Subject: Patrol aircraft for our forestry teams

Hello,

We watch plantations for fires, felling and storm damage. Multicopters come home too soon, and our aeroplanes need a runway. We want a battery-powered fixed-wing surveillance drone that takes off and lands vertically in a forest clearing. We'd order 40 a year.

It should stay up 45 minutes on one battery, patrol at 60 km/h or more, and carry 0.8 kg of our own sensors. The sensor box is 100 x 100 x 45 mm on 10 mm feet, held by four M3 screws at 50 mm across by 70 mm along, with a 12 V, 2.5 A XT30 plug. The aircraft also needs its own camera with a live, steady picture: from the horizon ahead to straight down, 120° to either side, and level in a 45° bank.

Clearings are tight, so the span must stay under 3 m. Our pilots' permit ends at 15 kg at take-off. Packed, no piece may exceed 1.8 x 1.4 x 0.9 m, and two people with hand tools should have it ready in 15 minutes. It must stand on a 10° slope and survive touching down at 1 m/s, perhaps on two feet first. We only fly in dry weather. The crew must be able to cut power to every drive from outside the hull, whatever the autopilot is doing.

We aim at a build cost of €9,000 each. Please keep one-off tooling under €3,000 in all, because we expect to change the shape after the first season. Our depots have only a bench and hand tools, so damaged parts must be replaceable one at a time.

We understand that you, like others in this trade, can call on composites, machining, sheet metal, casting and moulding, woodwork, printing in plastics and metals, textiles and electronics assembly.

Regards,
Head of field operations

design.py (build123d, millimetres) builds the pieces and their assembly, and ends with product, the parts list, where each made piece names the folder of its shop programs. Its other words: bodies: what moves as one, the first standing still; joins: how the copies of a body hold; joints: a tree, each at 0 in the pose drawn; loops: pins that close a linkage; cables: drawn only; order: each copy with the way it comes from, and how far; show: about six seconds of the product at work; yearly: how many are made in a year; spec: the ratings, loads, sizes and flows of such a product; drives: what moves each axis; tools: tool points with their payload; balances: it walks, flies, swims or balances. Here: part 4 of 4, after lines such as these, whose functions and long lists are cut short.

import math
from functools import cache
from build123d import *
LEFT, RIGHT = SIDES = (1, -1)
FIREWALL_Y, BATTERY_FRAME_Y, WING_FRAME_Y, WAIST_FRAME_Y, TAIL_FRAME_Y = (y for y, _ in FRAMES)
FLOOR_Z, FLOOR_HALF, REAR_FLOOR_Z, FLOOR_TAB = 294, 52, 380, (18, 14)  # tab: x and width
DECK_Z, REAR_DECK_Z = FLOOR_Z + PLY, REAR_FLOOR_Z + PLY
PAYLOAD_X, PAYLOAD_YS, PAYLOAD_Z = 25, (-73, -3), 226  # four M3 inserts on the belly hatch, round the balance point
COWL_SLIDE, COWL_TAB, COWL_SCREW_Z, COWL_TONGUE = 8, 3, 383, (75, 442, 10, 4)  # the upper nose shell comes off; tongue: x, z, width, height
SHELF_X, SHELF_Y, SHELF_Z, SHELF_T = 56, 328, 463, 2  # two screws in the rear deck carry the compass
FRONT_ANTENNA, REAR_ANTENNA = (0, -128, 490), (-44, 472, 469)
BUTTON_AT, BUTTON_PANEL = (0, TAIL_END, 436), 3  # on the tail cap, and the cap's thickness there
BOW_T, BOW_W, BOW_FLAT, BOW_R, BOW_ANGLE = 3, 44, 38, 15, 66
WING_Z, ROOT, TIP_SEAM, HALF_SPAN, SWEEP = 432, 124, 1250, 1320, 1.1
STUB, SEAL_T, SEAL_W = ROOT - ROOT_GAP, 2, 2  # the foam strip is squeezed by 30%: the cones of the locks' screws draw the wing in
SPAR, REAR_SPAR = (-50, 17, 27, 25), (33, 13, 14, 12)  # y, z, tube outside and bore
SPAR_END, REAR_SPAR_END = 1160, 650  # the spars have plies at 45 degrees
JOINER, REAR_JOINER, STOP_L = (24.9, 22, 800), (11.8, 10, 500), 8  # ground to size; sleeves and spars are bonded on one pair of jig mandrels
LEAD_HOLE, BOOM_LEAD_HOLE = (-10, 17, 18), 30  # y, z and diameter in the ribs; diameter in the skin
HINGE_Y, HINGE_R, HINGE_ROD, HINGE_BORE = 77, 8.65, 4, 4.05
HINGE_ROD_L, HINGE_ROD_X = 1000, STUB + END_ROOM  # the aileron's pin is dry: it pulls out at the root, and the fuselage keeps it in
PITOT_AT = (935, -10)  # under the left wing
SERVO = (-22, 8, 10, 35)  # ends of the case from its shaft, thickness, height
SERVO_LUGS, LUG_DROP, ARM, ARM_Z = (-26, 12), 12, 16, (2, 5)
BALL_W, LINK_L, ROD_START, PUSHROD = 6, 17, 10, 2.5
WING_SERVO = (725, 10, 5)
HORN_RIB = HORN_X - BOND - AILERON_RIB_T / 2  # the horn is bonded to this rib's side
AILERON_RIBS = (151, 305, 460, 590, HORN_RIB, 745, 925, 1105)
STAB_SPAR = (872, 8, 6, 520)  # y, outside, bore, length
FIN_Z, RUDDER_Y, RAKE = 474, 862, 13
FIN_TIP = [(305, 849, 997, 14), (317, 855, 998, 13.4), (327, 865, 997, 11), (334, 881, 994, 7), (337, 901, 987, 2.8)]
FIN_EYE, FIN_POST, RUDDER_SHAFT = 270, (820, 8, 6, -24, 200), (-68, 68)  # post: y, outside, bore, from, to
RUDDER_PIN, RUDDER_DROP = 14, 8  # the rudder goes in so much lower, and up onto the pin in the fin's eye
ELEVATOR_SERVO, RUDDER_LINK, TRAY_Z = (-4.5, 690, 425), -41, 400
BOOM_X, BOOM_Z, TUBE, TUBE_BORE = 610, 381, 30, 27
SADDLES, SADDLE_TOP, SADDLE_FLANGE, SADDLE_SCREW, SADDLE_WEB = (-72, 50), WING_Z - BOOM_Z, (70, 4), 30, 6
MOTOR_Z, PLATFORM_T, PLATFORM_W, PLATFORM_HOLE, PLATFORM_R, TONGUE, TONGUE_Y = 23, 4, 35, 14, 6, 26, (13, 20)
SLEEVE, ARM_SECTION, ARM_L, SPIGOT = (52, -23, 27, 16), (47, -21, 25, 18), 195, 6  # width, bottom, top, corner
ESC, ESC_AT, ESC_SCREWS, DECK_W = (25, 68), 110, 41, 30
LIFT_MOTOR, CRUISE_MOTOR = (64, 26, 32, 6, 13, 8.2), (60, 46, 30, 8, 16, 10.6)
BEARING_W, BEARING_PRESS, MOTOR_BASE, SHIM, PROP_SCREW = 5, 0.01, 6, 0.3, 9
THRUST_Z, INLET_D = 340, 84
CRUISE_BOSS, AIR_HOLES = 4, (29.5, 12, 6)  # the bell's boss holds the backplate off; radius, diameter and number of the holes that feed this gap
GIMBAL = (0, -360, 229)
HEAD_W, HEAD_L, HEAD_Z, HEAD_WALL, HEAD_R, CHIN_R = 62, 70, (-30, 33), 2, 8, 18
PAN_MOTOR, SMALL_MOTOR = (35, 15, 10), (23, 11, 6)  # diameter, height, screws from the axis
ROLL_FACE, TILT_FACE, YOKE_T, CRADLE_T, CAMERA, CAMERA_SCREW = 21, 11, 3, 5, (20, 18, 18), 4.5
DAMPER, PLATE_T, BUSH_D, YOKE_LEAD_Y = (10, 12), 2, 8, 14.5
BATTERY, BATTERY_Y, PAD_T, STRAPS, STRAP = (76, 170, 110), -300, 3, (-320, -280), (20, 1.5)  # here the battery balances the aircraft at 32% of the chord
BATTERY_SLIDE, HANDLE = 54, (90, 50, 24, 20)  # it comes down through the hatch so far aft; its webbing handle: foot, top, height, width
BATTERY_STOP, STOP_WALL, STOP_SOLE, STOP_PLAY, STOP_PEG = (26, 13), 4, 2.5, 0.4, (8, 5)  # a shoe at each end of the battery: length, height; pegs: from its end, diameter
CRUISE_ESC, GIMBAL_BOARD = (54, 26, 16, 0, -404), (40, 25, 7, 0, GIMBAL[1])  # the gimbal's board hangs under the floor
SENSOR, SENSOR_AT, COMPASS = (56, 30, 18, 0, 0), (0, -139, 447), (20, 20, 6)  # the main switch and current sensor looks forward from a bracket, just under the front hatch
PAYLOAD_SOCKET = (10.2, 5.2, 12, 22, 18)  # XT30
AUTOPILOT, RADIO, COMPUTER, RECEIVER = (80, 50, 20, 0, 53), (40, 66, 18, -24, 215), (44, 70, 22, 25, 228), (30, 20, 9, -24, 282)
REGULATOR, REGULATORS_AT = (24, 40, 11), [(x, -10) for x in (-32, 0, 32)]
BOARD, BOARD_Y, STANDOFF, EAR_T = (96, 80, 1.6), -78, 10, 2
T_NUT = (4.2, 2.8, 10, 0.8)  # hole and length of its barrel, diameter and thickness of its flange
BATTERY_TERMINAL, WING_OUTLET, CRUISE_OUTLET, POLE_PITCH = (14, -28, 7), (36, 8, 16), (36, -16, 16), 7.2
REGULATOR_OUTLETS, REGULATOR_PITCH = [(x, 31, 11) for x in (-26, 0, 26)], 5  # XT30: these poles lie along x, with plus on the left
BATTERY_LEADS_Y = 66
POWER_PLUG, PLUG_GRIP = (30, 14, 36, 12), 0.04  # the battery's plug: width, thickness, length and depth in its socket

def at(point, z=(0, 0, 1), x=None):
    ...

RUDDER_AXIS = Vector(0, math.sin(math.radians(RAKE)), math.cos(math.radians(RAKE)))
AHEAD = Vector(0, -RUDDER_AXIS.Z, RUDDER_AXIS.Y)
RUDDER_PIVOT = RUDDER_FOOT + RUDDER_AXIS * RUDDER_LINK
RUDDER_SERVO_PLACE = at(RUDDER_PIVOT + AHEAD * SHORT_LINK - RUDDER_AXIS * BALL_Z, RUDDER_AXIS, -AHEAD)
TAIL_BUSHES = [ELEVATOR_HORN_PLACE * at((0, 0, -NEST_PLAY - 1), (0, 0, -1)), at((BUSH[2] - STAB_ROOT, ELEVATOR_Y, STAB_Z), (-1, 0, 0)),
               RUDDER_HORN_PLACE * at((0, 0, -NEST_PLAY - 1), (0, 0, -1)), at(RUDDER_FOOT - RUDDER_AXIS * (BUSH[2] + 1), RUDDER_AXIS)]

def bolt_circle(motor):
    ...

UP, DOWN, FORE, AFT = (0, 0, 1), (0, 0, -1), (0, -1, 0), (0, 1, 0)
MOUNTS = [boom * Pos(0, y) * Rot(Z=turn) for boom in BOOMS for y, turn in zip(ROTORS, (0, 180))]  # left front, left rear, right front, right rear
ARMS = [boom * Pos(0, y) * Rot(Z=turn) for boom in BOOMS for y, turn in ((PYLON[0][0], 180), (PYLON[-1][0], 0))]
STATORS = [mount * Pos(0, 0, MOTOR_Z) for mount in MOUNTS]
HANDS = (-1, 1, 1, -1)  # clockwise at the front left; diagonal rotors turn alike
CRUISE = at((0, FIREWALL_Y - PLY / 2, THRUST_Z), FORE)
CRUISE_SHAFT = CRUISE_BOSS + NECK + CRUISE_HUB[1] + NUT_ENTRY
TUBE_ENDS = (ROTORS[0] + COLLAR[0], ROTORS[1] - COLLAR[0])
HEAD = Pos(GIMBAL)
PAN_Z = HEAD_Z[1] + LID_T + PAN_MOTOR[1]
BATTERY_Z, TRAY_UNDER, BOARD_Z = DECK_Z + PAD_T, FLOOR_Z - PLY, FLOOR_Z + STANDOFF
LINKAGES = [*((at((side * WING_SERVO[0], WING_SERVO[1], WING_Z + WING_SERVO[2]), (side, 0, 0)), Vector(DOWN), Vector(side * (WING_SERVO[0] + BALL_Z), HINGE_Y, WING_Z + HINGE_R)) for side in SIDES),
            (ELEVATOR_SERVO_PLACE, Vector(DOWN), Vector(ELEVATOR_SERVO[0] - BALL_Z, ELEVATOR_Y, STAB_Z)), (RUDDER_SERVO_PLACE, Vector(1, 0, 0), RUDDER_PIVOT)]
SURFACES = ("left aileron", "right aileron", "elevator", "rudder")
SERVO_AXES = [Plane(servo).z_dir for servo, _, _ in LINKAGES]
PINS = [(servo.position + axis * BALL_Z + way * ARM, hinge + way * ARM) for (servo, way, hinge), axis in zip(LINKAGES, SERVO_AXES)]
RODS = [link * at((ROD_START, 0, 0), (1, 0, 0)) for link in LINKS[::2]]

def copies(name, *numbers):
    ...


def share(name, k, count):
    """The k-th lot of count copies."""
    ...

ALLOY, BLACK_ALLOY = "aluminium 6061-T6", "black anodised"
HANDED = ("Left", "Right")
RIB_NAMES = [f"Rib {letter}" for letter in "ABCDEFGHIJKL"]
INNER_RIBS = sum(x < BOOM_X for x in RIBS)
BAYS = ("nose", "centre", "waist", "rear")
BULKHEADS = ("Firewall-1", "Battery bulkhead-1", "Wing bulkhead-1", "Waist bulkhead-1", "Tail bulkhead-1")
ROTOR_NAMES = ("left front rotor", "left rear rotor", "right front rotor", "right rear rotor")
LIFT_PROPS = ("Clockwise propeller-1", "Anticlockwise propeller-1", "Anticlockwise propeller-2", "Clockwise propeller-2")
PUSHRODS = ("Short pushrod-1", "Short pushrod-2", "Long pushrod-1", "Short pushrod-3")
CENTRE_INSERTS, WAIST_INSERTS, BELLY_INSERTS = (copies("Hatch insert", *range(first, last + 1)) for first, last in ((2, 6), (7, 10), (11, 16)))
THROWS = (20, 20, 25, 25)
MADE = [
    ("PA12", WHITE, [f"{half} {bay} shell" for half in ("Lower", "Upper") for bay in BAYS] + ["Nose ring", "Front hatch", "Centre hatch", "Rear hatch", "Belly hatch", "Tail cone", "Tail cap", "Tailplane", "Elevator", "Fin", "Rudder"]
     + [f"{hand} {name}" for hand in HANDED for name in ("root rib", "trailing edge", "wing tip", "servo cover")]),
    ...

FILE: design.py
STANDARD = {  # machine screws and nuts are set with medium thread-locker, but for those of the hatches; the wing locks' have a nylon patch; neither is listed as a join
    "ISO7380 M3x6": ["Cowl screw", "Tray screw", "Boom cover screw", "Fairing screw", "Damper screw", "Board screw", "Unit screw"], "ISO7380 M3x8": ["Hatch screw", "Standoff screw", "Avionics screw"],
    "ISO7380 M3x10": ["Ring screw", "Cone screw", "Shelf screw"], "ISO7380 M3x16": ["Propeller screw"], "ISO7380 M4x8": ["Leg screw"],
    "ISO4762 M2x10": ["Link screw"], "ISO4762 M3x10": ["Backplate screw"], "ISO4762 M4x8": ["Motor screw", "Firewall screw"], "ISO4762 M4x12": ["Boom screw"], "ISO4762 M4x20": ["Clamp screw"],
    "ISO7045 M2x6": ["Stator screw", "Rotor screw", "Camera screw"], "ISO4026 M3x5": ["Horn set screw"], "ISO10642 M3x8": ["Lock screw"],
    "TAPPING 2.2x6.5": ["Cover screw", "Servo screw", "Controller screw"], "TAPPING 2.2x9.5": ["Lid screw", "Cap screw"], "ISO2338 3x10": ["Boom dowel"], "ISO2338 3x14": ["Rudder pin"],
    "INSERT M3x4": ["Hatch insert", "Ring insert", "Lock insert", "Tray insert", "Cone insert", "Fairing insert", "Payload insert", "Shelf insert", "Switch insert"],
    "ISO4032 M2.5": ["Link nut"], "ISO4035 M6": ["Antenna nut"], "DIN6799 5": ["Lift clip"], "DIN6799 7": ["Cruise clip"],
    "BEARING 686": ["Lift bearing outer", "Lift bearing inner"], "BEARING 688": ["Cruise bearing outer", "Cruise bearing inner"],
}
PITCHES = {2: 0.4, 2.5: 0.45, 3: 0.5, 4: 0.7, 6: 1, 8: 1.25, 12: 0.75}


def thread(d, start, end, male=False):
    return {"male": male, "d": d, "pitch": PITCHES[d], "from": list(start), "to": list(end)}


def unit(name, finish, material, grams, *threads):
    return {"bought": name, "finish": finish, "material": material, "grams": grams, **({"threads": list(threads)} if threads else {})}


def carbon(outside, inside, length, remark=""):
    name = f"carbon tube {outside} x {inside} x {length:g}" if inside else f"carbon rod {outside} x {length}"
    return unit(name + remark, "#202124 plastic", "carbon fibre", round(math.pi / 4 * (outside ** 2 - inside ** 2) * length * 1.55e-3))


def outrunner(prefix, name, motor, grams, *threads, boss=0):
    face = motor[1] + boss
    return {f"{prefix} stator": unit(name, "copper", "aluminium", grams[0], *(thread(4, (x, y, 0), (x, y, MOTOR_BASE)) for x, y in bolt_circle(motor))),
            f"{prefix} rotor": unit(name, "#8d8a86 paint" if prefix == "Lift" else BLACK_ALLOY, "steel", grams[1], *threads, *(thread(3, (s * PROP_SCREW, 0, face), (s * PROP_SCREW, 0, face - 4.5)) for s in SIDES)),
            f"{prefix} shim": {"bought": f"shim washer {motor[3]} x {motor[3] + 2} x {SHIM}", "finish": "steel", "material": "steel"}}


def gimbal_motor(prefix, name, motor, grams):
    return {f"{prefix} stator": unit(name, BLACK_ALLOY, "aluminium", grams[0], *(thread(2, (s * motor[2], 0, 0), (s * motor[2], 0, 4.5)) for s in SIDES)),
            f"{prefix} rotor": unit(name, "aluminium", "steel", grams[1], *(thread(2, (s * motor[2], 0, motor[1]), (s * motor[2], 0, motor[1] - 3.5)) for s in SIDES))}


SERVO_NAME, LINK_NAME = "thin-wing digital servo 7.4 V 1.0 N m, steel gears 300:1, potentiometer feedback", "ball link M2.5 with 2 mm ball"
UNITS = {
    "Main sleeve": carbon(*SPAR[2:], 2 * STUB), "Rear sleeve": carbon(*REAR_SPAR[2:], 2 * STUB), "Main joiner": carbon(*JOINER, ", ground outside"), "Rear joiner": carbon(*REAR_JOINER, ", ground outside"),
    "Spar": carbon(*SPAR[2:], SPAR_END - ROOT), "Rear spar": carbon(*REAR_SPAR[2:], REAR_SPAR_END - ROOT), "Hinge rod": carbon(HINGE_ROD, 0, HINGE_ROD_L),
    "Tailplane spar": carbon(*STAB_SPAR[1:]), "Fin post": carbon(*FIN_POST[1:3], FIN_POST[4] - FIN_POST[3]), "Boom tube": carbon(TUBE, TUBE_BORE, TUBE_ENDS[1] - TUBE_ENDS[0], ", jig-drilled for four dowels"),
    **outrunner("Lift", "brushless outrunner motor 6008, 160 rpm/V, 44 V 1100 W", LIFT_MOTOR, (110, 65)),
    **outrunner("Cruise", "brushless outrunner motor 5325, 130 rpm/V, 44 V 1400 W", CRUISE_MOTOR, (205, 125),
                thread(8, (0, 0, CRUISE_MOTOR[1] + CRUISE_SHAFT), (0, 0, CRUISE_MOTOR[1] + CRUISE_SHAFT - 16), True), boss=CRUISE_BOSS),
    **gimbal_motor("Pan", "hollow-shaft gimbal motor 2806 with encoder, 12 V 5 W", PAN_MOTOR, (24, 17)),
    **gimbal_motor("Gimbal", "hollow-shaft gimbal motor 1804 with encoder, 12 V 2 W", SMALL_MOTOR, (9, 6)),
    "Clockwise propeller": unit("carbon propeller 22 x 7 CW", "#34363b plastic", "carbon fibre", 42),
    "Anticlockwise propeller": unit("carbon propeller 22 x 7 CCW", "#34363b plastic", "carbon fibre", 42),
    "Cruise propeller": unit("carbon propeller 22 x 10", "#2a2c30 plastic", "carbon fibre", 62),
    "Lift controller": unit("brushless speed controller 44 V 40 A with heat sink", BLACK_ALLOY, "aluminium", 42),
    "Cruise controller": unit("brushless speed controller 44 V 60 A with heat sink and propeller parking", BLACK_ALLOY, "aluminium", 62),
    "Servo": unit(SERVO_NAME, "#a02030 paint", "aluminium", 25), "Servo arm": unit(SERVO_NAME, "aluminium", "aluminium", 3, thread(2, (ARM, 0, ARM_Z[1]), (ARM, 0, ARM_Z[0]))),
    "Ball link": unit(LINK_NAME, "black plastic", "PA6", 0.5, thread(PUSHROD, (LINK_L, 0, 0), (ROD_START - 1, 0, 0))), "Link ball": unit(LINK_NAME, "brass", "brass", 0.5),
    "Camera": unit("camera module with inertial sensor, 12 V 1.5 W", "black plastic", "aluminium", 16,
                   *(thread(2, (s * CAMERA_SCREW, 0, CAMERA[2] / 2), (s * CAMERA_SCREW, 0, CAMERA[2] / 2 - 4)) for s in SIDES)),
    **{name: unit(f"silicone gel bobbin mount 10 x 12, M3, {rate} N/mm", "black rubber", "steel and silicone", 2, thread(3, (0, 0, 0), (0, 0, 4.6)), thread(3, (0, 0, DAMPER[1]), (0, 0, DAMPER[1] - 4.6)))
       for name, rate in (("Damper", 0.6), ("Gimbal damper", 2))},  # the firmer grade holds the head clear of its well in the airstream
    "Battery": unit("lithium-polymer battery 12S 44.4 V 12 Ah with 125 A fuse, protection board, thermistor and webbing handle", "#2d4f8a plastic", "lithium polymer", 2900),
    "Battery plug": unit("two-pole anti-spark plug 150 A", "yellow plastic", "PA6", 16), "Battery strap": unit("hook-and-loop strap 20 x 450", "black fabric", "fabric", 8),
    "Current sensor": unit("solid-state main switch 60 V 150 A with Hall current sensor and battery socket", BLACK_ALLOY, "aluminium", 45),
    "Payload socket": unit("XT30 socket 15 A", "yellow plastic", "PA6", 1), "Compass": unit("three-axis magnetometer module, 5 V 0.05 W", "black plastic", "ABS", 3),
    **{name: unit("knurled heat-set insert M4 x 8 for a 5.6 hole", "brass", "brass", 1, thread(4, (0, 0, 0), (0, 0, -8))) for name in ("Leg insert", "Boom insert")},
    "Regulator": unit("step-down regulator module 60 V in, 5 to 12 V 5 A out", "#2a5fb0 paint", "aluminium", 20),
    **{f"{name} fuse": unit(f"fuse 58 V {amps} A, at most 20000 A2s, in a board holder", "black plastic", "PA6", 15) for name, amps in (("Wing", 60), ("Cruise", 40))},
    "Autopilot": unit("autopilot with gyros, accelerometers and barometer, 5 V 2.5 W", "#d9701e plastic", "ABS", 70),
    "Gimbal controller": unit("three-axis gimbal controller 12 V 1 W", "#24262a plastic", "ABS", 12),
    "Radio": unit("video and telemetry radio 12 V 7 W", BLACK_ALLOY, "aluminium", 65), "Video computer": unit("video computer 12 V 8 W", "aluminium", "aluminium", 75),
    "Receiver": unit("remote-control receiver 5 V 0.3 W", "black plastic", "ABS", 6),
    "Satellite antenna": unit("helical GNSS antenna with receiver, 5 V 0.5 W", "#17181a plastic", "ABS", 28, thread(6, (0, 0, -9), (0, 0, 0), True)),
    "Radio antenna": unit("stub antenna 2.4 GHz", "#17181a plastic", "ABS", 14, thread(6, (0, 0, -9), (0, 0, 0), True)),
    "Arming button": unit("sealed latching push-button switch 12 mm, 60 V 0.1 A", "black plastic", "PA6", 5, thread(12, (0, 0, -16), (0, 0, 0), True)),
    "Button nut": unit("panel nut M12 x 0.75", "steel", "brass", 1, thread(12, (0, 0, 0), (0, 0, 2))),
    "Pitot probe": unit("pitot probe with airspeed sensor, 5 V 0.1 W", "aluminium", "aluminium", 12),
    "Wing socket": unit("keyed wing socket, 2 x 60 A and 9 signal contacts", "black plastic", "PA6", 9), "Wing plug": unit("keyed wing plug, 2 x 60 A and 9 signal contacts", "black plastic", "PA6", 9),
    "Standoff": unit("hexagon standoff M3 x 10, tapped through", "aluminium", "aluminium", 0.5, thread(3, (0, 0, 0), (0, 0, STANDOFF))),
    "Hanger screw": unit("nylon button head screw M3 x 6", "black plastic", "PA6", 0.1, thread(3, (0, 0, -6), (0, 0, 0), True)),  # no metal lies under the battery
    "Unit nut": unit("pronged T-nut M3 for 3 mm plywood", "steel", "steel", 0.6, thread(3, (0, 0, -T_NUT[3]), (0, 0, T_NUT[1]))),
    "Hinge bush": unit("self-lubricating polyamide plain bearing 4 x 5.5 x 6", "dark grey plastic", "PA6", 0.1),
    "Lead bush": unit("nylon cable grommet 8 x 6", "black plastic", "PA6", 0.13),
}


def joined(how, piece, *others):
    return [[piece, other, how] for other in others]


def wing_joins(k):
    hand, n = HANDED[k], k + 1
    skins, root, web, aileron = (f"{hand} wing skin-1", f"{hand} lower skin-1"), f"{hand} root rib-1", f"Wing web-{n}", f"{hand} aileron-1"
    ribs, boom_ribs, riblets = [f"{name}-{n}" for name in RIB_NAMES], (f"Inner boom rib-{n}", f"Boom rib-{n}"), share("Aileron rib", k, len(AILERON_RIBS))
    return [*joined("glue", f"Spar-{n}", root, *ribs, *boom_ribs, f"Main joiner stop-{n}"), *joined("glue", f"Rear spar-{n}", root, *ribs[:INNER_RIBS], *boom_ribs, f"Rear joiner stop-{n}"),
            *(join for skin in skins for join in joined("glue", skin, root, web, *ribs, *boom_ribs, f"Leading edge-{n}", f"{hand} wing tip-1", f"{hand} trailing edge-1")),
            *joined("glue", web, root, *ribs, *boom_ribs, *share("Hinge eye", k, 2), f"{hand} trailing edge-1"), *joined("glue", f"Leading edge-{n}", *ribs, *boom_ribs),
            *joined("glue", root, f"Wing plug-{n}", f"Root seal-{n}"), *joined("glue", f"Servo frame-{n}", ribs[INNER_RIBS], skins[1]), *joined("press", root, *share("Lock insert", k + 2, 2)),
            *joined("press", boom_ribs[0], *share("Boom insert", 2 * k, 2)), *joined("press", boom_ribs[1], *share("Boom insert", 2 * k + 1, 2)),
            *([f"Hinge eye-{m}", f"Hinge bush-{m}", "glue"] for m in (2 * k + 1, 2 * k + 2)),
            *joined("glue", aileron, *riblets, f"Aileron edge-{n}"), *joined("glue", f"Aileron horn-{n}", riblets[AILERON_RIBS.index(HORN_RIB)]),
            *joined("clamp", f"Boom tube-{n}", *share("Boom saddle", k, 2), *share("Motor mount", k, 2), *share("Clamp cap", k, 2), *share("Clamp cap", k + 2, 2)),
            *([f"{name}-{m}", f"Boom dowel-{m + first}", "press"] for name, first in (("Boom saddle", 0), ("Motor mount", 4)) for m in (2 * k + 1, 2 * k + 2))]


def motor_joins(prefix, k):
    return [*joined("press", f"{prefix} stator-{k + 1}", *share(f"{prefix} bearing outer", k, 2)), *joined("press", f"{prefix} rotor-{k + 1}", *share(f"{prefix} bearing inner", k, 2)),
            *joined("snap", f"{prefix} clip-{k + 1}", f"{prefix} rotor-{k + 1}")]


BONDED_SHELLS = [(f"{half} {bay} shell-1", BULKHEADS[k:k + 2]) for k, bay in enumerate(BAYS) for half in ("Lower", "Upper") if (half, bay) != ("Upper", "nose")]
JOINS = [
    *(join for name, bulkheads in BONDED_SHELLS for join in joined("glue", name, *bulkheads)),
    *([f"Upper {bay} shell-1", f"Lower {bay} shell-1", "glue"] for bay in BAYS[1:]),
    *joined("glue", "Main floor-1", *BULKHEADS[:3], "Lower centre shell-1", "Battery pad-1", *copies("Battery stop", 1, 2), "Gimbal controller-1"), *joined("press", "Main floor-1", *copies("Unit nut", 1, 2, 7, 8, 9, 10)),
    *joined("glue", "Avionics tray-1", *copies("Regulator", 1, 2, 3), "Payload socket-1"), *joined("glue", "Power board-1", *copies("Wing fuse", 1, 2), "Cruise fuse-1"), *joined("press", "Belly hatch-1", *share("Payload insert", 0, 4)),
    *joined("glue", "Rear floor-1", *BULKHEADS[2:4], "Receiver-1"), *joined("press", "Rear floor-1", *copies("Unit nut", 3, 4, 5, 6)),
    *joined("glue", "Upper centre shell-1", "Main sleeve-1", "Rear sleeve-1", *copies("Wing socket", 1, 2)),
    *joined("press", "Upper centre shell-1", *CENTRE_INSERTS, *share("Lock insert", 0, 4), *share("Switch insert", 0, 2)), *joined("press", "Upper nose shell-1", "Hatch insert-1", "Ring insert-1"),
    *joined("press", "Upper waist shell-1", *WAIST_INSERTS), *joined("press", "Lower nose shell-1", "Ring insert-2", *copies("Fairing insert", 1, 2)),
    *joined("press", "Lower centre shell-1", *share("Leg insert", 0, 8), *BELLY_INSERTS), *joined("press", "Compass shelf-1", *share("Shelf insert", 0, 2)), ["Compass-1", "Compass shelf-1", "glue"],
    *joined("glue", "Front legs-1", *copies("Foot", 1, 2)), *joined("glue", "Rear legs-1", *copies("Foot", 3, 4)), *([f"Foot-{n}", f"Sole-{n}", "glue"] for n in (1, 2, 3, 4)),
    *wing_joins(0), *wing_joins(1), ["Pitot probe-1", "Left lower skin-1", "glue"],
    *joined("press", "Upper rear shell-1", *share("Cone insert", 0, 2)), *joined("press", "Lower rear shell-1", *share("Cone insert", 1, 2)),
    *joined("press", "Servo tray-1", *share("Tray insert", 0, 3)),
    *joined("glue", "Tail cone-1", "Tail vent-1", "Tail skid-1", "Tailplane spar-1", "Fin post-1", "Fin-1", *copies("Tailplane", 1, 2), *share("Hinge bush", 1, 4)),
    *joined("glue", "Tailplane spar-1", *copies("Tailplane", 1, 2)), *joined("glue", "Elevator shaft-1", *copies("Elevator", 1, 2)),
    *joined("glue", "Fin-1", "Fin post-1", "Rudder pin-1"), ["Rudder shaft-1", "Rudder-1", "glue"], ["Camera window-1", "Camera head-1", "glue"],
    *(join for k in range(4) for join in motor_joins("Lift", k)), *motor_joins("Cruise", 0),
    *(join for strap in copies("Battery strap", 1, 2) for join in ([strap, "Battery-1", "tie"], [strap, "Main floor-1", "glue"])), ["Battery plug-1", "Current sensor-1", "press"], ["Lead bush-1", "Gimbal plate-1", "glue"],
]


def turning(prefix, k):
    return [f"{prefix} rotor-{k + 1}", f"{prefix} shim-{k + 1}", f"{prefix} clip-{k + 1}", *share(f"{prefix} bearing inner", k, 2)]


SURFACE_PIECES = [*([f"{hand} aileron-1", f"Aileron horn-{k + 1}", f"Aileron edge-{k + 1}", *share("Aileron rib", k, len(AILERON_RIBS))] for k, hand in enumerate(HANDED)),
                  ["Elevator shaft-1", "Elevator-1", "Elevator-2", "Tail horn-1", "Horn set screw-1"], ["Rudder shaft-1", "Rudder-1", "Tail horn-2", "Horn set screw-2"]]
BODIES = {
    "airframe": ["Lower centre shell-1"],
    **{name: [*turning("Lift", k), LIFT_PROPS[k], f"Propeller plate-{k + 1}", *share("Propeller screw", k, 2)] for k, name in enumerate(ROTOR_NAMES)},
    "cruise propeller": [*turning("Cruise", 0), "Backplate-1", *copies("Backplate screw", 1, 2), "Cruise propeller-1", "Spinner nut-1"],
    **{name: [*SURFACE_PIECES[k], f"Link ball-{2 * k + 2}", f"Link screw-{2 * k + 2}"] for k, name in enumerate(SURFACES)},
    **{f"{name} arm": [f"Servo arm-{k + 1}", f"Link ball-{2 * k + 1}", f"Link screw-{2 * k + 1}"] for k, name in enumerate(SURFACES)},
    **{f"{name} rod": [PUSHRODS[k], *share("Ball link", k, 2), *share("Link nut", k, 2)] for k, name in enumerate(SURFACES)},
    "head": ["Pan rotor-1", "Head lid-1", "Camera head-1", "Camera window-1", "Gimbal stator-1", *share("Lid screw", 0, 4), *share("Rotor screw", 0, 2), *share("Stator screw", 1, 2)],
    "yoke": ["Gimbal rotor-1", "Roll yoke-1", "Gimbal stator-2", *share("Rotor screw", 1, 2), *share("Stator screw", 2, 2)],
    "camera": ["Gimbal rotor-2", "Camera cradle-1", "Camera-1", *share("Rotor screw", 2, 2), *share("Camera screw", 0, 2)],
}


def hinge(name, on, moves, point, axis, throw=None):
    return {"name": name, "type": "hinge", "on": on, "moves": moves, "at": list(point), "axis": list(axis), **({"range": [-throw, throw]} if throw else {})}


JOINTS = [
    *(hinge(name, "airframe", name, place.position, (0, 0, hand)) for name, place, hand in zip(ROTOR_NAMES, STATORS, HANDS)),
    hinge("cruise propeller", "airframe", "cruise propeller", CRUISE.position, FORE),
    *(joint for name, (place, _, pivot), axis, pins, throw in zip(SURFACES, LINKAGES, SERVO_AXES, PINS, THROWS) for joint in (
        hinge(f"{name} servo", "airframe", f"{name} arm", place.position, axis, throw), hinge(f"{name} link", f"{name} arm", f"{name} rod", pins[0], axis), hinge(name, "airframe", name, pivot, axis))),
    hinge("camera pan", "airframe", "head", GIMBAL, UP, 150), hinge("camera roll", "head", "yoke", GIMBAL, FORE, 85), hinge("camera tilt", "yoke", "camera", GIMBAL, (1, 0, 0), 90),
]
DRIVES = [
    *({"joint": name, "by": [f"Lift stator-{k + 1}", f"Lift rotor-{k + 1}"], "rated": 1.0, "peak": 1.6, "speed": 5400 * 6} for k, name in enumerate(ROTOR_NAMES)),
    {"joint": "cruise propeller", "by": ["Cruise stator-1", "Cruise rotor-1"], "rated": 1.5, "peak": 2.2, "speed": 5200 * 6},
    *({"joint": f"{name} servo", "by": [f"Servo-{k + 1}", f"Servo arm-{k + 1}"], "rated": 0.6, "peak": 1.0, "speed": 400} for k, name in enumerate(SURFACES)),
    {"joint": "camera pan", "by": ["Pan stator-1", "Pan rotor-1"], "rated": 0.06, "peak": 0.1, "speed": 120},
    *({"joint": f"camera {name}", "by": [f"Gimbal stator-{n}", f"Gimbal rotor-{n}"], "rated": 0.015, "peak": 0.03, "speed": 120} for n, name in ((1, "roll"), (2, "tilt"))),
]


# ---------------------------------------------------------------- order of assembly

def put(names, way=None, travel=30):
    names = [names] if isinstance(names, str) else list(names)
    return {"put": names, **({"from": list(way), "travel": travel} if way is not None else {})}


def group(name, *steps):
    return {"group": name, "steps": list(steps)}


def motor_steps(prefix, k, place):
    up, n = Plane(place).z_dir, k + 1
    bearing = lambda number: [f"{prefix} bearing outer-{number}", f"{prefix} bearing inner-{number}"]
    return group(f"{prefix} motor {n}", put(f"{prefix} stator-{n}"), put(bearing(2 * n - 1), -up), put(bearing(2 * n), up), put(f"{prefix} rotor-{n}", up, 70),
                 put(f"{prefix} shim-{n}", -up), put(f"{prefix} clip-{n}", -Plane(place).x_dir, 50))


def servo_steps(k, way):
    return [put([f"Servo-{k + 1}", f"Servo arm-{k + 1}"], way), put(share("Servo screw", k, 2), way)]


def link_steps(k):
    along = Plane(RODS[k]).z_dir
    end = lambda number: [f"Ball link-{number}", f"Link ball-{number}"]
    return [group(f"{SURFACES[k]} link", put(PUSHRODS[k]), put(f"Link nut-{2 * k + 1}", -along), put(f"Link nut-{2 * k + 2}", along),
                  put(end(2 * k + 1), -along), put(end(2 * k + 2), along)), put(f"@{SURFACES[k]} link", SERVO_AXES[k])]


def pinned(name, dowel):
    return group(f"pinned {name}", put(name), put(f"Boom dowel-{dowel}", DOWN))


def boom_steps(k):
    n, ways = k + 1, (FORE, AFT)
    steps = [put(f"Pylon-{n}"), put(share("Clamp cap", k, 2), UP, 90), put(f"Boom tube-{n}", AFT, 700),
             *(step for m in (2 * k + 1, 2 * k + 2) for step in (pinned(f"Boom saddle-{m}", m), put(f"@pinned Boom saddle-{m}", UP, 70))),
             put(share("Clamp screw", k, 4), DOWN, 40), put(share("Boom cover screw", k, 2), DOWN)]
    for m, way, pod_name in zip((2 * k, 2 * k + 1), ways, ("Front pod", "Rear pod")):
        steps += [put(f"Arm cover-{m + 1}", way, 320), put(f"Lift controller-{m + 1}", UP), put(share("Controller screw", m, 2), UP),
                  pinned(f"Motor mount-{m + 1}", m + 5), put(f"@pinned Motor mount-{m + 1}", UP), put(f"Clamp cap-{m + 5}", DOWN), put(share("Clamp screw", m + 4, 2), DOWN),
                  put(f"{pod_name}-{n}", way, 160), put(f"Boom cover screw-{m + 5}", DOWN),
                  motor_steps("Lift", m, STATORS[m]), put(f"@Lift motor {m + 1}", UP, 40), put(share("Motor screw", m, 4), DOWN, 60)]
    return group(f"{HANDED[k]} boom", *steps)


def wing_steps(k):
    """The web spaces the ribs and the spars go through them dry; the frame is glued while it is open, and each skin is then laid on it."""
    hand, n, out, inboard = HANDED[k], k + 1, (SIDES[k], 0, 0), (-SIDES[k], 0, 0)
    hardpoints = [step for m, name in ((2 * k, "Inner boom rib"), (2 * k + 1, "Boom rib")) for step in (
        group(f"hardpoint {m + 1}", put(f"{name}-{n}"), put(share("Boom insert", m, 2), DOWN)), put(f"@hardpoint {m + 1}", FORE))]
    return group(f"{hand} wing", put(f"Wing web-{n}"), put([f"{name}-{n}" for name in RIB_NAMES], FORE), *hardpoints,
                 put([f"Spar-{n}", f"Rear spar-{n}"], inboard, 1050), put([f"Main joiner stop-{n}", f"Rear joiner stop-{n}"], inboard, 300),
                 put(f"{hand} root rib-1", inboard), put(share("Lock insert", k + 2, 2), UP), put([*share("Hinge eye", k, 2), f"{hand} trailing edge-1"], AFT), put(share("Hinge bush", k, 2), out),
                 put(f"Leading edge-{n}", FORE), put(f"Servo frame-{n}", DOWN), put(f"{hand} lower skin-1", DOWN),
                 put(f"{hand} wing skin-1", UP, 40), put(f"{hand} wing tip-1", out),
                 group(f"{hand} aileron", put(f"{hand} aileron-1"), *(put(rib, out, 980) for rib in share("Aileron rib", k, len(AILERON_RIBS))), put(f"Aileron edge-{n}", out, 980),
                       {"put": [f"Aileron horn-{n}"], "path": [[0, 6.5, 0], [0, 0, -20]]}),
                 put(f"@{hand} aileron", AFT, 90), put(f"Hinge rod-{n}", inboard, HINGE_ROD_L + 10),
                 group(f"{hand} servo", put(f"{hand} servo cover-1"), *servo_steps(k, UP)), put(f"@{hand} servo", DOWN), put(share("Cover screw", k, 4), DOWN),
                 *link_steps(k), put(share("Link screw", k, 2), out), put(f"Wing plug-{n}", inboard), put(f"Root seal-{n}", inboard), *[put("Pitot probe-1", DOWN)] * (k == 0))


PORT, STARBOARD = (1, 0, 0), (-1, 0, 0)
TAIL_STEPS = group(  # each horn is laid in its nest through the cone's open end, and is in sight while its shaft goes in
    "tail", put("Tail cone-1"), put("Tail vent-1", UP), put("Tail skid-1", DOWN), *(put(name, Plane(seat).z_dir, 45) for name, seat in zip(share("Hinge bush", 1, 4), TAIL_BUSHES)),
    {"put": ["Tail horn-2"], "turn": {"at": list(RUDDER_PIVOT), "axis": list(RUDDER_AXIS), "angle": 90}, "path": [list(-AHEAD * 12), [0, 120, 0]]},
    group("fin", put("Fin-1"), put("Fin post-1", -RUDDER_AXIS, 230), put("Rudder pin-1", -RUDDER_AXIS, 20), group("rudder", put("Rudder-1"), put("Rudder shaft-1", -RUDDER_AXIS, 80)),
          {"put": ["@rudder"], "path": [list(-RUDDER_AXIS * RUDDER_DROP), list(-AHEAD * 30)]}),
    put("@fin", RUDDER_AXIS, 80), put("Horn set screw-2", STARBOARD, 45),
    put("Tail horn-1", AFT, 60), put("Elevator shaft-1", PORT, 450), put("Horn set screw-1", UP, 45), put("Tailplane spar-1", PORT, 320),
    put("Elevator-1", PORT, 380), put("Elevator-2", STARBOARD, 380), put("Tailplane-1", PORT, 380), put("Tailplane-2", STARBOARD, 380),
    group("tail servos", put("Servo tray-1"), put(share("Tray insert", 0, 3), DOWN), *servo_steps(2, UP), *servo_steps(3, STARBOARD),
          *link_steps(2), put("Link screw-5", STARBOARD), *link_steps(3), put("Link screw-7", RUDDER_AXIS)),
    {"put": ["@tail servos"], "path": [[0, 0, 2.5], [0, -350, 0]]}, put(share("Tray screw", 0, 3), DOWN, 40), put("Link screw-6", STARBOARD, 45), put("Link screw-8", RUDDER_AXIS, 45),
    group("tail cap", put("Tail cap-1"), put("Arming button-1", AFT), put("Button nut-1", FORE)), put("@tail cap", AFT), put("Cap screw-1", DOWN))
GIMBAL_STEPS = group(
    "gimbal", put("Camera head-1"), put("Camera window-1", (0, -1, -1)),
    group("yoke", put("Roll yoke-1"), put(["Gimbal stator-1", "Gimbal rotor-1"], AFT), put(share("Rotor screw", 1, 2), FORE),
          group("cradle", put("Camera cradle-1"), put(["Gimbal stator-2", "Gimbal rotor-2"], PORT), put(share("Rotor screw", 2, 2), STARBOARD), put("Camera-1", DOWN), put(share("Camera screw", 0, 2), UP)),
          put("@cradle", FORE, 40), put(share("Stator screw", 2, 2), PORT)),
    put("@yoke", UP, 60), put(share("Stator screw", 1, 2), AFT),
    group("pan drive", put("Head lid-1"), put(["Pan stator-1", "Pan rotor-1"], UP), put(share("Rotor screw", 0, 2), DOWN)), put("@pan drive", UP), put(share("Lid screw", 0, 4), UP),
    group("hanger", put("Gimbal plate-1"), put(["Lead bush-1", *share("Gimbal damper", 0, 4)], UP), put(share("Damper screw", 0, 4), DOWN)), put("@hanger", UP), put(share("Stator screw", 0, 2), UP))
FLOOR_STEPS = group(
    "main floor", put("Main floor-1"), put([*share("Unit nut", 0, 2), "Gimbal controller-1"], DOWN), put(["Battery pad-1", *share("Battery stop", 0, 2), *copies("Unit nut", 7, 8, 9, 10)], UP))
AVIONICS_STEPS = group(
    "avionics", put("Avionics tray-1"), put([*share("Regulator", 0, 3), *share("Damper", 0, 4), *share("Standoff", 0, 4), "Payload socket-1"], UP),
    put([*share("Standoff screw", 0, 4), *share("Damper screw", 1, 4)], DOWN), group("power board", put("Power board-1"), put([*copies("Wing fuse", 1, 2), "Cruise fuse-1"], UP)), put("@power board", UP), put("Autopilot-1", UP), put([*share("Board screw", 0, 4), *share("Damper screw", 2, 4)], UP))
ORDER = [
    put("Lower centre shell-1"), put([*share("Leg insert", 0, 8), *BELLY_INSERTS], DOWN),
    *(step for k, legs in enumerate(("Front legs", "Rear legs")) for step in (
        group(legs, put(f"{legs}-1"), *(put(f"Foot-{2 * k + n}", (side * math.cos(math.radians(BOW_ANGLE)), 0, -math.sin(math.radians(BOW_ANGLE)))) for n, side in zip((1, 2), SIDES)), put(share("Sole", k, 2), DOWN)),
        put(f"@{legs}", DOWN), put(share("Leg screw", k, 4), DOWN))),
    put("Battery bulkhead-1", FORE), FLOOR_STEPS, {"put": ["@main floor"], "path": [[0, -8, 0], [0, 0, 220]]}, put("Wing bulkhead-1", AFT),
    group("lower nose", put("Lower nose shell-1"), put(["Ring insert-2", *share("Fairing insert", 0, 2)], DOWN)), put("@lower nose", FORE, 240), put("Firewall-1", FORE),
    put("Lower waist shell-1", AFT),
    group("rear floor", put("Rear floor-1"), put(copies("Unit nut", 3, 4, 5, 6), DOWN), put(["Radio-1", "Video computer-1", "Receiver-1"], UP), put(copies("Unit screw", 3, 4, 5, 6), UP)),
    put("@rear floor", AFT, 170), put("Waist bulkhead-1", AFT), put("Lower rear shell-1", AFT), put(share("Cone insert", 1, 2), DOWN), put("Tail bulkhead-1", AFT),
    group("upper rear", put("Upper rear shell-1"), put([*share("Cone insert", 0, 2), "Radio antenna-1"], UP), put("Antenna nut-2", DOWN),
          group("compass", put("Compass shelf-1"), put(share("Shelf insert", 0, 2), UP), put("Compass-1", DOWN)), put("@compass", DOWN, 60), put(share("Shelf screw", 0, 2), UP)), put("@upper rear", UP, 90),
    group("upper waist", put("Upper waist shell-1"), put(WAIST_INSERTS, UP)), put("@upper waist", UP, 110),
    group("upper centre", put("Upper centre shell-1"), put([*CENTRE_INSERTS, *share("Lock insert", 0, 4), "Satellite antenna-1"], UP, 40), put("Antenna nut-1", DOWN), put(share("Switch insert", 0, 2), FORE, 100),
          put(["Main sleeve-1", "Rear sleeve-1"], PORT, 260), put("Wing socket-1", PORT), put("Wing socket-2", STARBOARD)), put("@upper centre", UP, 130),
    # The hull is bonded now; all that follows comes out again by its screws
    put("Current sensor-1", FORE, 100), put(copies("Unit screw", 7, 8), FORE, 100), put("Cruise controller-1", UP, 90), put(copies("Unit screw", 1, 2), UP, 90),
    motor_steps("Cruise", 0, CRUISE), put("@Cruise motor 1", FORE), put(share("Firewall screw", 0, 4), AFT),
    GIMBAL_STEPS, put("@gimbal", DOWN, 110), put(share("Hanger screw", 0, 4), UP), put("Camera fairing-1", DOWN, 70), put(share("Fairing screw", 0, 2), DOWN, 40),
    AVIONICS_STEPS, put("@avionics", DOWN, 120), put(share("Avionics screw", 0, 4), DOWN, 90),
    group("belly hatch", put("Belly hatch-1"), put(share("Payload insert", 0, 4), UP)), put("@belly hatch", DOWN), put(copies("Hatch screw", *range(11, 17)), DOWN),
    group("cowl", put("Upper nose shell-1"), put(["Hatch insert-1", "Ring insert-1"], UP)), {"put": ["@cowl"], "path": [[0, -COWL_SLIDE, 0], [0, 0, 130]]}, put("Cowl screw-1", FORE),
    TAIL_STEPS, put("@tail", AFT), put(share("Cone screw", 0, 2), UP), put(share("Cone screw", 1, 2), DOWN),
    put("Nose ring-1", FORE, 110), put("Ring screw-1", UP), put("Ring screw-2", DOWN),
    # With the battery in, unplugged, and both wings on before either boom, the aircraft stands on its feet at each step
    {"put": ["Battery-1"], "path": [[0, 0, BATTERY_STOP[1] - PAD_T + 0.5], [0, BATTERY_SLIDE, 0], [0, 0, 200]]}, {"put": copies("Battery strap", 1, 2), "in_place": "tied"},
    put(["Main joiner-1", "Rear joiner-1"], PORT, 540), wing_steps(0), put("@Left wing", PORT, 300), wing_steps(1), put("@Right wing", STARBOARD, 300),
    put(share("Wing lock", 0, 4), UP, 40), put(share("Lock screw", 0, 8), UP, 40),
    *(step for k, hand in enumerate(HANDED) for step in (boom_steps(k), put(f"@{hand} boom", DOWN, 80), put(share("Boom screw", k, 4), DOWN))),
    put("Backplate-1", FORE, 70), put(copies("Backplate screw", 1, 2), FORE, 40), put("Cruise propeller-1", FORE), put("Spinner nut-1", FORE),
    put(LIFT_PROPS, UP), put(share("Propeller plate", 0, 4), UP), put(share("Propeller screw", 0, 8), UP),
    {"put": ["Battery plug-1"], "path": [[0, -POWER_PLUG[3] - 2, 0], [0, 0, 60]]},  # the main switch stays off until the hatches are shut
    put(["Front hatch-1", "Centre hatch-1", "Rear hatch-1"], UP), put(share("Hatch screw", 0, 10), UP),
]


# ---------------------------------------------------------------- cables

RED, DARK, SIGNAL = "red rubber", "black rubber", "#d8b020 rubber"
THREE_CORE = (DARK, RED, SIGNAL)
FOUR_CORE = (*THREE_CORE, "#2a5fb0 rubber")


def lead(d, finish, *corners, beside=0):
    """A cable by its corners, each rounded to over three diameters, its own or those of one beside it; a name among them is the body that carries those after it."""
    body, stops, size = "airframe", [], max(d, beside)
    for corner in corners:
        if isinstance(corner, str):
            body = corner
        else:
            stops.append((body, Vector(corner)))
    ways = [(b - a).normalized() for (_, a), (_, b) in zip(stops, stops[1:])]
    through = [(*stops[0], ways[0])]
    for (body, corner), before, after in zip(stops[1:], ways, ways[1:]):
        reach = max(3.2 * size * math.tan(math.radians(before.get_angle(after)) / 2), 1.2 * size)
        through += [(body, corner - before * reach, before), (body, corner + after * reach, after)]
    through.append((*stops[-1], ways[-1]))
    return {"d": d, "finish": finish, "through": [[body, [round(v, 2) for v in point], [round(v, 4) for v in way]] for body, point, way in through]}


def cores(d, across, *corners, finishes=(RED, DARK)):
    """Cores that lie side by side along one way."""
    steps = [Vector(across) * d * (k - (len(finishes) - 1) / 2) for k in range(len(finishes))]
    return [lead(d, finish, *(Vector(corner) + step for corner in corners)) for finish, step in zip(finishes, steps)]


def within(place, *corners):
    return [corner if isinstance(corner, str) else (place * Pos(corner)).position for corner in corners]


def terminal(outlet, side=LEFT, pole=0):
    x, y, height = outlet
    return Vector(side * x, BOARD_Y + y + pole * POLE_PITCH / 2, BOARD_Z + BOARD[2] + height)

def over(start, end, z):
    """Up from one terminal, across at the height z and down to the other."""
    start, end = Vector(start), Vector(end)
    return start, (start.X, start.Y, z), (end.X, end.Y, z), end


LEAD_Y, LEAD_Z, SOCKET_X, PLUG_X = LEAD_HOLE[0], WING_Z + LEAD_HOLE[1], STUB - 14, ROOT + 12
PACK_TOP, REGULATOR_TOP, REGULATOR_BACK = BATTERY_Z + BATTERY[2] + 4, FLOOR_Z + REGULATOR[2], REGULATORS_AT[0][1] + REGULATOR[1] / 2 - 2
SWITCH_Y, SWITCH_UNDER, PLUG_END = SENSOR_AT[1] - SENSOR[2] / 2, SENSOR_AT[2] - SENSOR[1] / 2 + 1, SENSOR_AT[1] - SENSOR[2] + POWER_PLUG[3] - POWER_PLUG[2]
PILOT_TOP, PILOT_FRONT, PILOT_BACK = FLOOR_Z + DAMPER[1] + AUTOPILOT[2], AUTOPILOT[4] - AUTOPILOT[1] / 2, AUTOPILOT[4] + AUTOPILOT[1] / 2
RADIO_FRONT, COMPUTER_FRONT, CRUISE_LEAD_Y, GIMBAL_LEAD_Z = RADIO[4] - RADIO[1] / 2, COMPUTER[4] - COMPUTER[1] / 2, CRUISE_ESC[4] + 8, FLOOR_Z - GIMBAL_BOARD[2] / 2
HEAD_LEAD_Z, YOKE_FRONT, YOKE_OUT = HEAD_Z[1] - 3.5, ROLL_FACE - YOKE_T - 2.1, TILT_FACE + SMALL_MOTOR[1] + YOKE_T + 2.1
CHANNEL_X = FLOOR_HALF - 1.5  # leads run forward along the floor's edges
AWG8, AWG12, AWG13, AWG14, AWG16 = 6.5, 4.5, 4, 3.5, 3  # silicone leads, over their insulation
BOOM_FEED = ((AWG14, RED, 5.5), (AWG14, DARK, 9.2), (1.6, SIGNAL, 12))  # and how far beside the saddle's middle each lies
PHASES = ((-1.55, -0.9), (1.55, -0.9), (0, 1.8))  # a lift motor's three leads lie as a triangle


def wing_leads(k):
    side = SIDES[k]
    leads = []
    for pole, finish in ((-1, RED), (1, DARK)):
        start, y = terminal(WING_OUTLET, side, pole), LEAD_Y - 9 + 3 * pole
        leads.append(lead(AWG12, finish, start, (start.X, start.Y, 350), (side * 95, start.Y, 350), (side * 95, y, 400), (side * 55, y, 400), (side * 55, y, LEAD_Z), (side * SOCKET_X, y, LEAD_Z)))
    leads.append(lead(3.5, SIGNAL, (side * 18, PILOT_FRONT + 8, PILOT_TOP), (side * 18, PILOT_FRONT + 8, 360), (side * 70, 0, 400), (side * 70, 0, LEAD_Z), (side * SOCKET_X, 0, LEAD_Z)))
    for m, way in ((2 * k, -1), (2 * k + 1, 1)):
        for d, finish, off in BOOM_FEED:
            x, y, z = side * BOOM_X - way * off, LEAD_Y + way * 2.2, LEAD_Z - side * way * (off - 8.5)
            leads.append(lead(d, finish, (side * PLUG_X, y, z), (x, y, z), (x, y, BOOM_Z + 26), (x, SADDLES[way > 0] + way * 10, BOOM_Z + 26),
                              (x, SADDLES[way > 0] + way * 40, BOOM_Z + 18.5), *within(ARMS[m], (-off, ESC_AT - ESC[1] / 2, 18.5)), beside=AWG14))
        for (u, v), finish in zip(PHASES, THREE_CORE):
            leads.append(lead(AWG16, finish, *within(ARMS[m], (-8 - u, ESC_AT + ESC[1] / 2, 19 + v), (-8 - u, ESC_AT + 46, 19 + v), (-16.3 - u, ARM_L - 14, 15.3 + v)),
                              *within(MOUNTS[m], (16.3 + u, 34 + v, 15.3 + v), (20 + u, 19 + 2 * v, MOTOR_Z - 0.5))))
    y, x = LEAD_Y + 6.5, side * (WING_SERVO[0] - SERVO[3])
    return leads + cores(1.1, AFT, (side * PLUG_X, y, LEAD_Z), (x - side * 35, y, LEAD_Z), (x - side * 10, y, WING_Z + 7.5), (x, y, WING_Z + 7.5), finishes=THREE_CORE)


def gimbal_lead(finish, x, y, *corners):
    """A sleeve of three 36 AWG cores from the gimbal controller down through the pan motor's shaft into the head."""
    return lead(0.8, finish, (x, GIMBAL[1] + y, FLOOR_Z - GIMBAL_BOARD[2]), "head", *within(HEAD, (x, y, HEAD_LEAD_Z + y), *corners))


def to_gimbal_board(side, z):
    """Past the battery bulkhead at the height z, then round the floor's edge and under it."""
    x, y = side * (FLOOR_HALF + 5), GIMBAL[1] - 5
    return (side * CHANNEL_X, -240, z), (x, -270, z), (x, -320, GIMBAL_LEAD_Z), (x, y, GIMBAL_LEAD_Z), (side * GIMBAL_BOARD[0] / 2, y, GIMBAL_LEAD_Z)


def through_roll(x, z):
    y = ROLL_FACE + SMALL_MOTOR[1] + 1.3
    return (x, y, HEAD_LEAD_Z), (x, y, z), "yoke", (x, YOKE_FRONT, z)


CABLES = [
    *(cable for side, finish in zip(SIDES, (RED, DARK)) for end in [terminal(BATTERY_TERMINAL, side)] for cable in (
        lead(AWG8, finish, (side * 7, BATTERY_Y + BATTERY_LEADS_Y, PACK_TOP), (side * 7, BATTERY_Y + BATTERY_LEADS_Y, SENSOR_AT[2]), (side * 7, PLUG_END, SENSOR_AT[2])),
        lead(AWG8, finish, (end.X, SWITCH_Y, SWITCH_UNDER), (end.X, SWITCH_Y, 392), (end.X, -45, 392), (end.X, -45, 346), (end.X, end.Y, 346), end))),
    *wing_leads(0), *wing_leads(1),
    *cores(1.1, AFT, (PLUG_X, LEAD_Y, LEAD_Z + 5.5), (PITOT_AT[0], LEAD_Y, LEAD_Z + 5.5), (*PITOT_AT, WING_Z + 8), finishes=THREE_CORE),
    *(lead(AWG13, finish, start, start + (0, 0, 14 + 2.5 * (pole + 1)), (CHANNEL_X - 5, -130, start.Z + 14 + 2.5 * (pole + 1)), (CHANNEL_X - 5, -175, z), (CHANNEL_X - 5, CRUISE_LEAD_Y, z), (CRUISE_ESC[0] / 2, CRUISE_LEAD_Y, z))
      for pole, finish, z in ((-1, RED, DECK_Z + 7), (1, DARK, DECK_Z + 12)) for start in [terminal(CRUISE_OUTLET, LEFT, pole)]),
    *(lead(AWG13, finish, (19 + step, -400, DECK_Z + CRUISE_ESC[2]), (19 + step, -400, THRUST_Z - step), (58, -400, THRUST_Z - step), (58, FIREWALL_Y + 13, THRUST_Z - step),
           (CRUISE_MOTOR[0] / 2 - 1, FIREWALL_Y - 5.5, THRUST_Z - step)) for step, finish in zip((-4.1, 0, 4.1), THREE_CORE)),
    *(lead(1.8, finish, *over(terminal(outlet) + (pole, 0, 0), (x + pole, y - REGULATOR[1] / 2 + 2, REGULATOR_TOP), 326))
      for outlet, (x, y) in zip(REGULATOR_OUTLETS, REGULATORS_AT) for side, finish in zip(SIDES, (RED, DARK)) for pole in [side * REGULATOR_PITCH / 2]),
    *(core for x, _ in REGULATORS_AT[:2] for core in cores(1.8, PORT, *over((x, REGULATOR_BACK, REGULATOR_TOP), (x / 4, PILOT_FRONT + 5, PILOT_TOP), PILOT_TOP + 13))),
    *(core for x, z, end, front in ((24, 397, -12, RADIO_FRONT), (36, 394, 36, COMPUTER_FRONT))
      for core in cores(1.4, PORT, (x, REGULATOR_BACK, REGULATOR_TOP), (x, REGULATOR_BACK, 350), (x, 120, z), (end, front - 22, z), (end, front, z))),
    *cores(1.4, PORT, *over((31, 0, REGULATOR_TOP), (*PAYLOAD_SOCKET[3:], TRAY_UNDER + PAYLOAD_SOCKET[2]), 314)),
    *cores(1.4, UP, (REGULATORS_AT[2][0] + REGULATOR[0] / 2, 0, DECK_Z + 5), (CHANNEL_X + 2, 0, DECK_Z + 5), (CHANNEL_X + 2, -25, DECK_Z + 5), (CHANNEL_X, -200, DECK_Z + 2.5), *to_gimbal_board(LEFT, DECK_Z + 2.5)),
    lead(2, SIGNAL, (-20, PILOT_FRONT + 20, PILOT_TOP), (-20, PILOT_FRONT + 20, 340), (-CHANNEL_X, 20, 340), (-CHANNEL_X, -40, 310), (-CHANNEL_X, CRUISE_LEAD_Y, 310), (-CRUISE_ESC[0] / 2, CRUISE_LEAD_Y, 310)),
    lead(2, SIGNAL, (-12, PILOT_FRONT + 14, PILOT_TOP), (-12, PILOT_FRONT + 14, 385), (-21, -20, 405), (-21, SWITCH_Y, 405), (-21, SWITCH_Y, SWITCH_UNDER)),
    lead(2.5, DARK, (14, COMPUTER_FRONT, 403), (14, 135, 403), (-CHANNEL_X, 60, 340), (-CHANNEL_X, 0, 303), *to_gimbal_board(RIGHT, 303)),
    *cores(1.1, PORT, (10, PILOT_FRONT + 14, PILOT_TOP), (10, PILOT_FRONT + 14, 420), (0, FRONT_ANTENNA[1] + 30, 420), (0, FRONT_ANTENNA[1], 450), (0, FRONT_ANTENNA[1], FRONT_ANTENNA[2] - 9), finishes=FOUR_CORE),
    lead(2.5, SIGNAL, (-20, PILOT_BACK - 6, PILOT_TOP), (-20, PILOT_BACK - 6, 393), (-35, RADIO_FRONT - 20, 393), (-35, RADIO_FRONT, 393)),
    *cores(1.1, PORT, *over((-10, PILOT_BACK - 6, PILOT_TOP), (*RECEIVER[3:], REAR_DECK_Z + RECEIVER[2]), 416), finishes=THREE_CORE),
    *cores(1.1, PORT, (4, PILOT_BACK - 6, PILOT_TOP), (4, PILOT_BACK - 6, 432), (0, SHELF_Y, 432), (0, SHELF_Y, SHELF_Z - SHELF_T - COMPASS[2]), finishes=FOUR_CORE),
    *cores(1.4, PORT, (-25, SWITCH_Y, SWITCH_UNDER), (-25, SWITCH_Y, 415), (-35, 130, 415), (-55, 190, 415), (-55, 480, 425), (-22, 585, 425), (-22, 680, 448), (-12, BUTTON_AT[1] - 22, 451),
           *within(at(BUTTON_AT, AFT), (0, 0, -22), (0, 0, -16))),  # over the elevator's shaft, beside its horn
    lead(3, DARK, *over((-8, RADIO[4] + RADIO[1] / 2 - 2, REAR_DECK_Z + RADIO[2]), (16, COMPUTER[4] + COMPUTER[1] / 2 - 2, REAR_DECK_Z + COMPUTER[2]), 422)),
    lead(2.5, DARK, *over((-40, RADIO[4] + RADIO[1] / 2 - 2, REAR_DECK_Z + RADIO[2]), Vector(REAR_ANTENNA) - (0, 0, 9), 430)),
    *(core for x, rest in ((18, [(18, ELEVATOR_SERVO[1] + SERVO[0], ELEVATOR_SERVO[2])]), (0, [(0, 640, 438), (0, 720, 438), *within(RUDDER_SERVO_PLACE, (SERVO[0] - 14, 0, -22), (SERVO[0], 0, -22))]))
      for core in cores(1.1, PORT, (x, PILOT_BACK, PILOT_TOP - 5), (x, 200, PILOT_TOP - 5), (x, 450, 375), (x, 570, 425), *rest, finishes=THREE_CORE)),
    *(core for y in (4, 8) for core in cores(0.8, AFT, (GIMBAL_BOARD[0] / 2, GIMBAL[1] + y, GIMBAL_LEAD_Z), (30, GIMBAL[1] + y, GIMBAL_LEAD_Z),
                                              *within(HEAD, (30, y, PAN_Z - 2), (math.sqrt(PAN_MOTOR[0] ** 2 / 4 - y ** 2), y, PAN_Z - 2)), finishes=THREE_CORE)),
    *(cable for near, far, finish in ((0.45, 1.3, SIGNAL), (-0.45, -1.3, DARK)) for cable in (
        gimbal_lead(finish, near, 1, (2 * far, ROLL_FACE + 9, HEAD_LEAD_Z + 1), (2 * far, ROLL_FACE + 9, SMALL_MOTOR[0] / 2 - 0.3)),
        gimbal_lead(finish, far, 0, *through_roll(far, near), (TILT_FACE + 9, YOKE_FRONT, near), (TILT_FACE + 9, SMALL_MOTOR[0] / 2, near)),
        gimbal_lead(finish, near, 0, *through_roll(near, far), (TILT_FACE, YOKE_FRONT, far), (TILT_FACE + 8, YOKE_LEAD_Y, far), (YOKE_OUT, YOKE_LEAD_Y, far), (YOKE_OUT, 0, far), "camera", (TILT_FACE - CRADLE_T, 0, near)))),
]



def running(lift, cruise, **others):
    return {**{name: lift for name in ROTOR_NAMES}, "cruise propeller": cruise, **{name.replace("_", " "): value for name, value in others.items()}}


SHOW = [
    {"move": running(1080, 0, camera_tilt=90), "seconds": 1.5, "steady": True},
    {"move": running(1800, 720, elevator_servo=25, camera_tilt=30), "seconds": 1.2, "steady": True},
    {"move": running(1800, 1800, left_aileron_servo=20, right_aileron_servo=20, rudder_servo=25, elevator_servo=-25, camera_pan=120, camera_roll=45), "seconds": 1.4, "steady": True},
    {"move": running(1800, 2880, left_aileron_servo=-20, right_aileron_servo=-20, rudder_servo=-25, elevator_servo=10, camera_pan=-60, camera_roll=-45), "seconds": 1.5, "steady": True},
    {"move": running(2520, 3240, left_aileron_servo=0, right_aileron_servo=0, rudder_servo=0, elevator_servo=0, camera_pan=0, camera_roll=0, camera_tilt=0), "seconds": 1, "steady": True},
]

product = {
    "name": "Fixed-wing VTOL surveillance drone",
    "yearly": 40,
    "pieces": {**{name: {"folder": name.lower().replace(" ", "_"), "material": material, "finish": finish} for material, finish, names in MADE for name in names},
               **{name: {"bought": size} for size, names in STANDARD.items() for name in names}, **UNITS},
    "bodies": BODIES,
    "joins": JOINS,
    "joints": JOINTS,
    "loops": [{"between": [f"{name} rod", name], "at": list(pins[1]), "axis": list(axis)} for name, pins, axis in zip(SURFACES, PINS, SERVO_AXES)],
    "drives": DRIVES,
    "tools": [{"on": "Belly hatch-1", "at": [0, sum(PAYLOAD_YS) / 2, PAYLOAD_Z], "payload_kg": 0.8}],  # the rated load is screwed to the hatch's four inserts
    "balances": True,  # it flies
    # Rails: the 12S battery (125 A fuse) gives 44.4 V through its 150 A plug, the main switch with its current sensor, and the power board, on 8 AWG: 35 A in hover, 10 A in cruise,
    #   and 134 A for the seconds of a transition. At 82% efficiency a lift motor takes 25 A, so each wing outlet 50 A (12 AWG) behind a 60 A fuse, and the cruise outlet 32 A (13 AWG) behind a 40 A fuse; their holders are soldered and bonded to the board. Three 2 A fuses feed the regulators.
    #   Regulator-1: 5 V 1 A for autopilot, receiver, satellite antenna, compass and pitot probe. Regulator-2: 7.4 V 5 A for the four servos, on the
    #   autopilot's servo rail. Regulator-3: 12 V 2.3 A for radio, video computer, gimbal controller and camera, and 2.5 A for the payload socket.
    # Lift motors: Lift controller-1 to 4 (40 A) by three 16 AWG leads; their 14 AWG feeds and throttle leads come through the wing plug.
    # Cruise motor: Cruise controller (60 A) by three 13 AWG leads; its throttle lead comes from the autopilot.
    # Servos and their potentiometers: autopilot outputs, by three-core leads; those of the ailerons and the pitot probe's pass the wing plug.
    # Compass and satellite antenna: the autopilot's I2C and serial ports, by four-core leads (5 V, ground, and clock and data, or send and receive).
    # Gimbal: the controller has three phases and three encoder cores to each motor, and six cores to the camera (supply, video, inertial sensor); they twist in the hollow shafts.
    # Arming button: it holds the main switch on, whatever the autopilot does; released, it cuts the battery from every drive.
    # Leads end in keyed plugs, and those of the tail's servos and the arming button part behind the tail bulkhead; only the battery's, the payload's and the wings' are drawn
    # All leads are long enough for the avionics tray to be lowered out of the belly; the slack of the light ones is left out, and a signal loom is drawn as one cable
    "cables": CABLES,
    "order": ORDER,
    "show": SHOW,
    "spec": {"size": [2 * HALF_SPAN, None, FIN_Z + FIN_TIP[-1][0]], "grams": 10000, "volts": 44.4,  # the mass is an estimate
             "loads": [{"on": f"Motor mount-{k + 1}", "newtons": 60, "way": list(UP), "at": list(place.position)} for k, place in enumerate(STATORS[:2])]},  # full thrust; the right boom bears the same
}
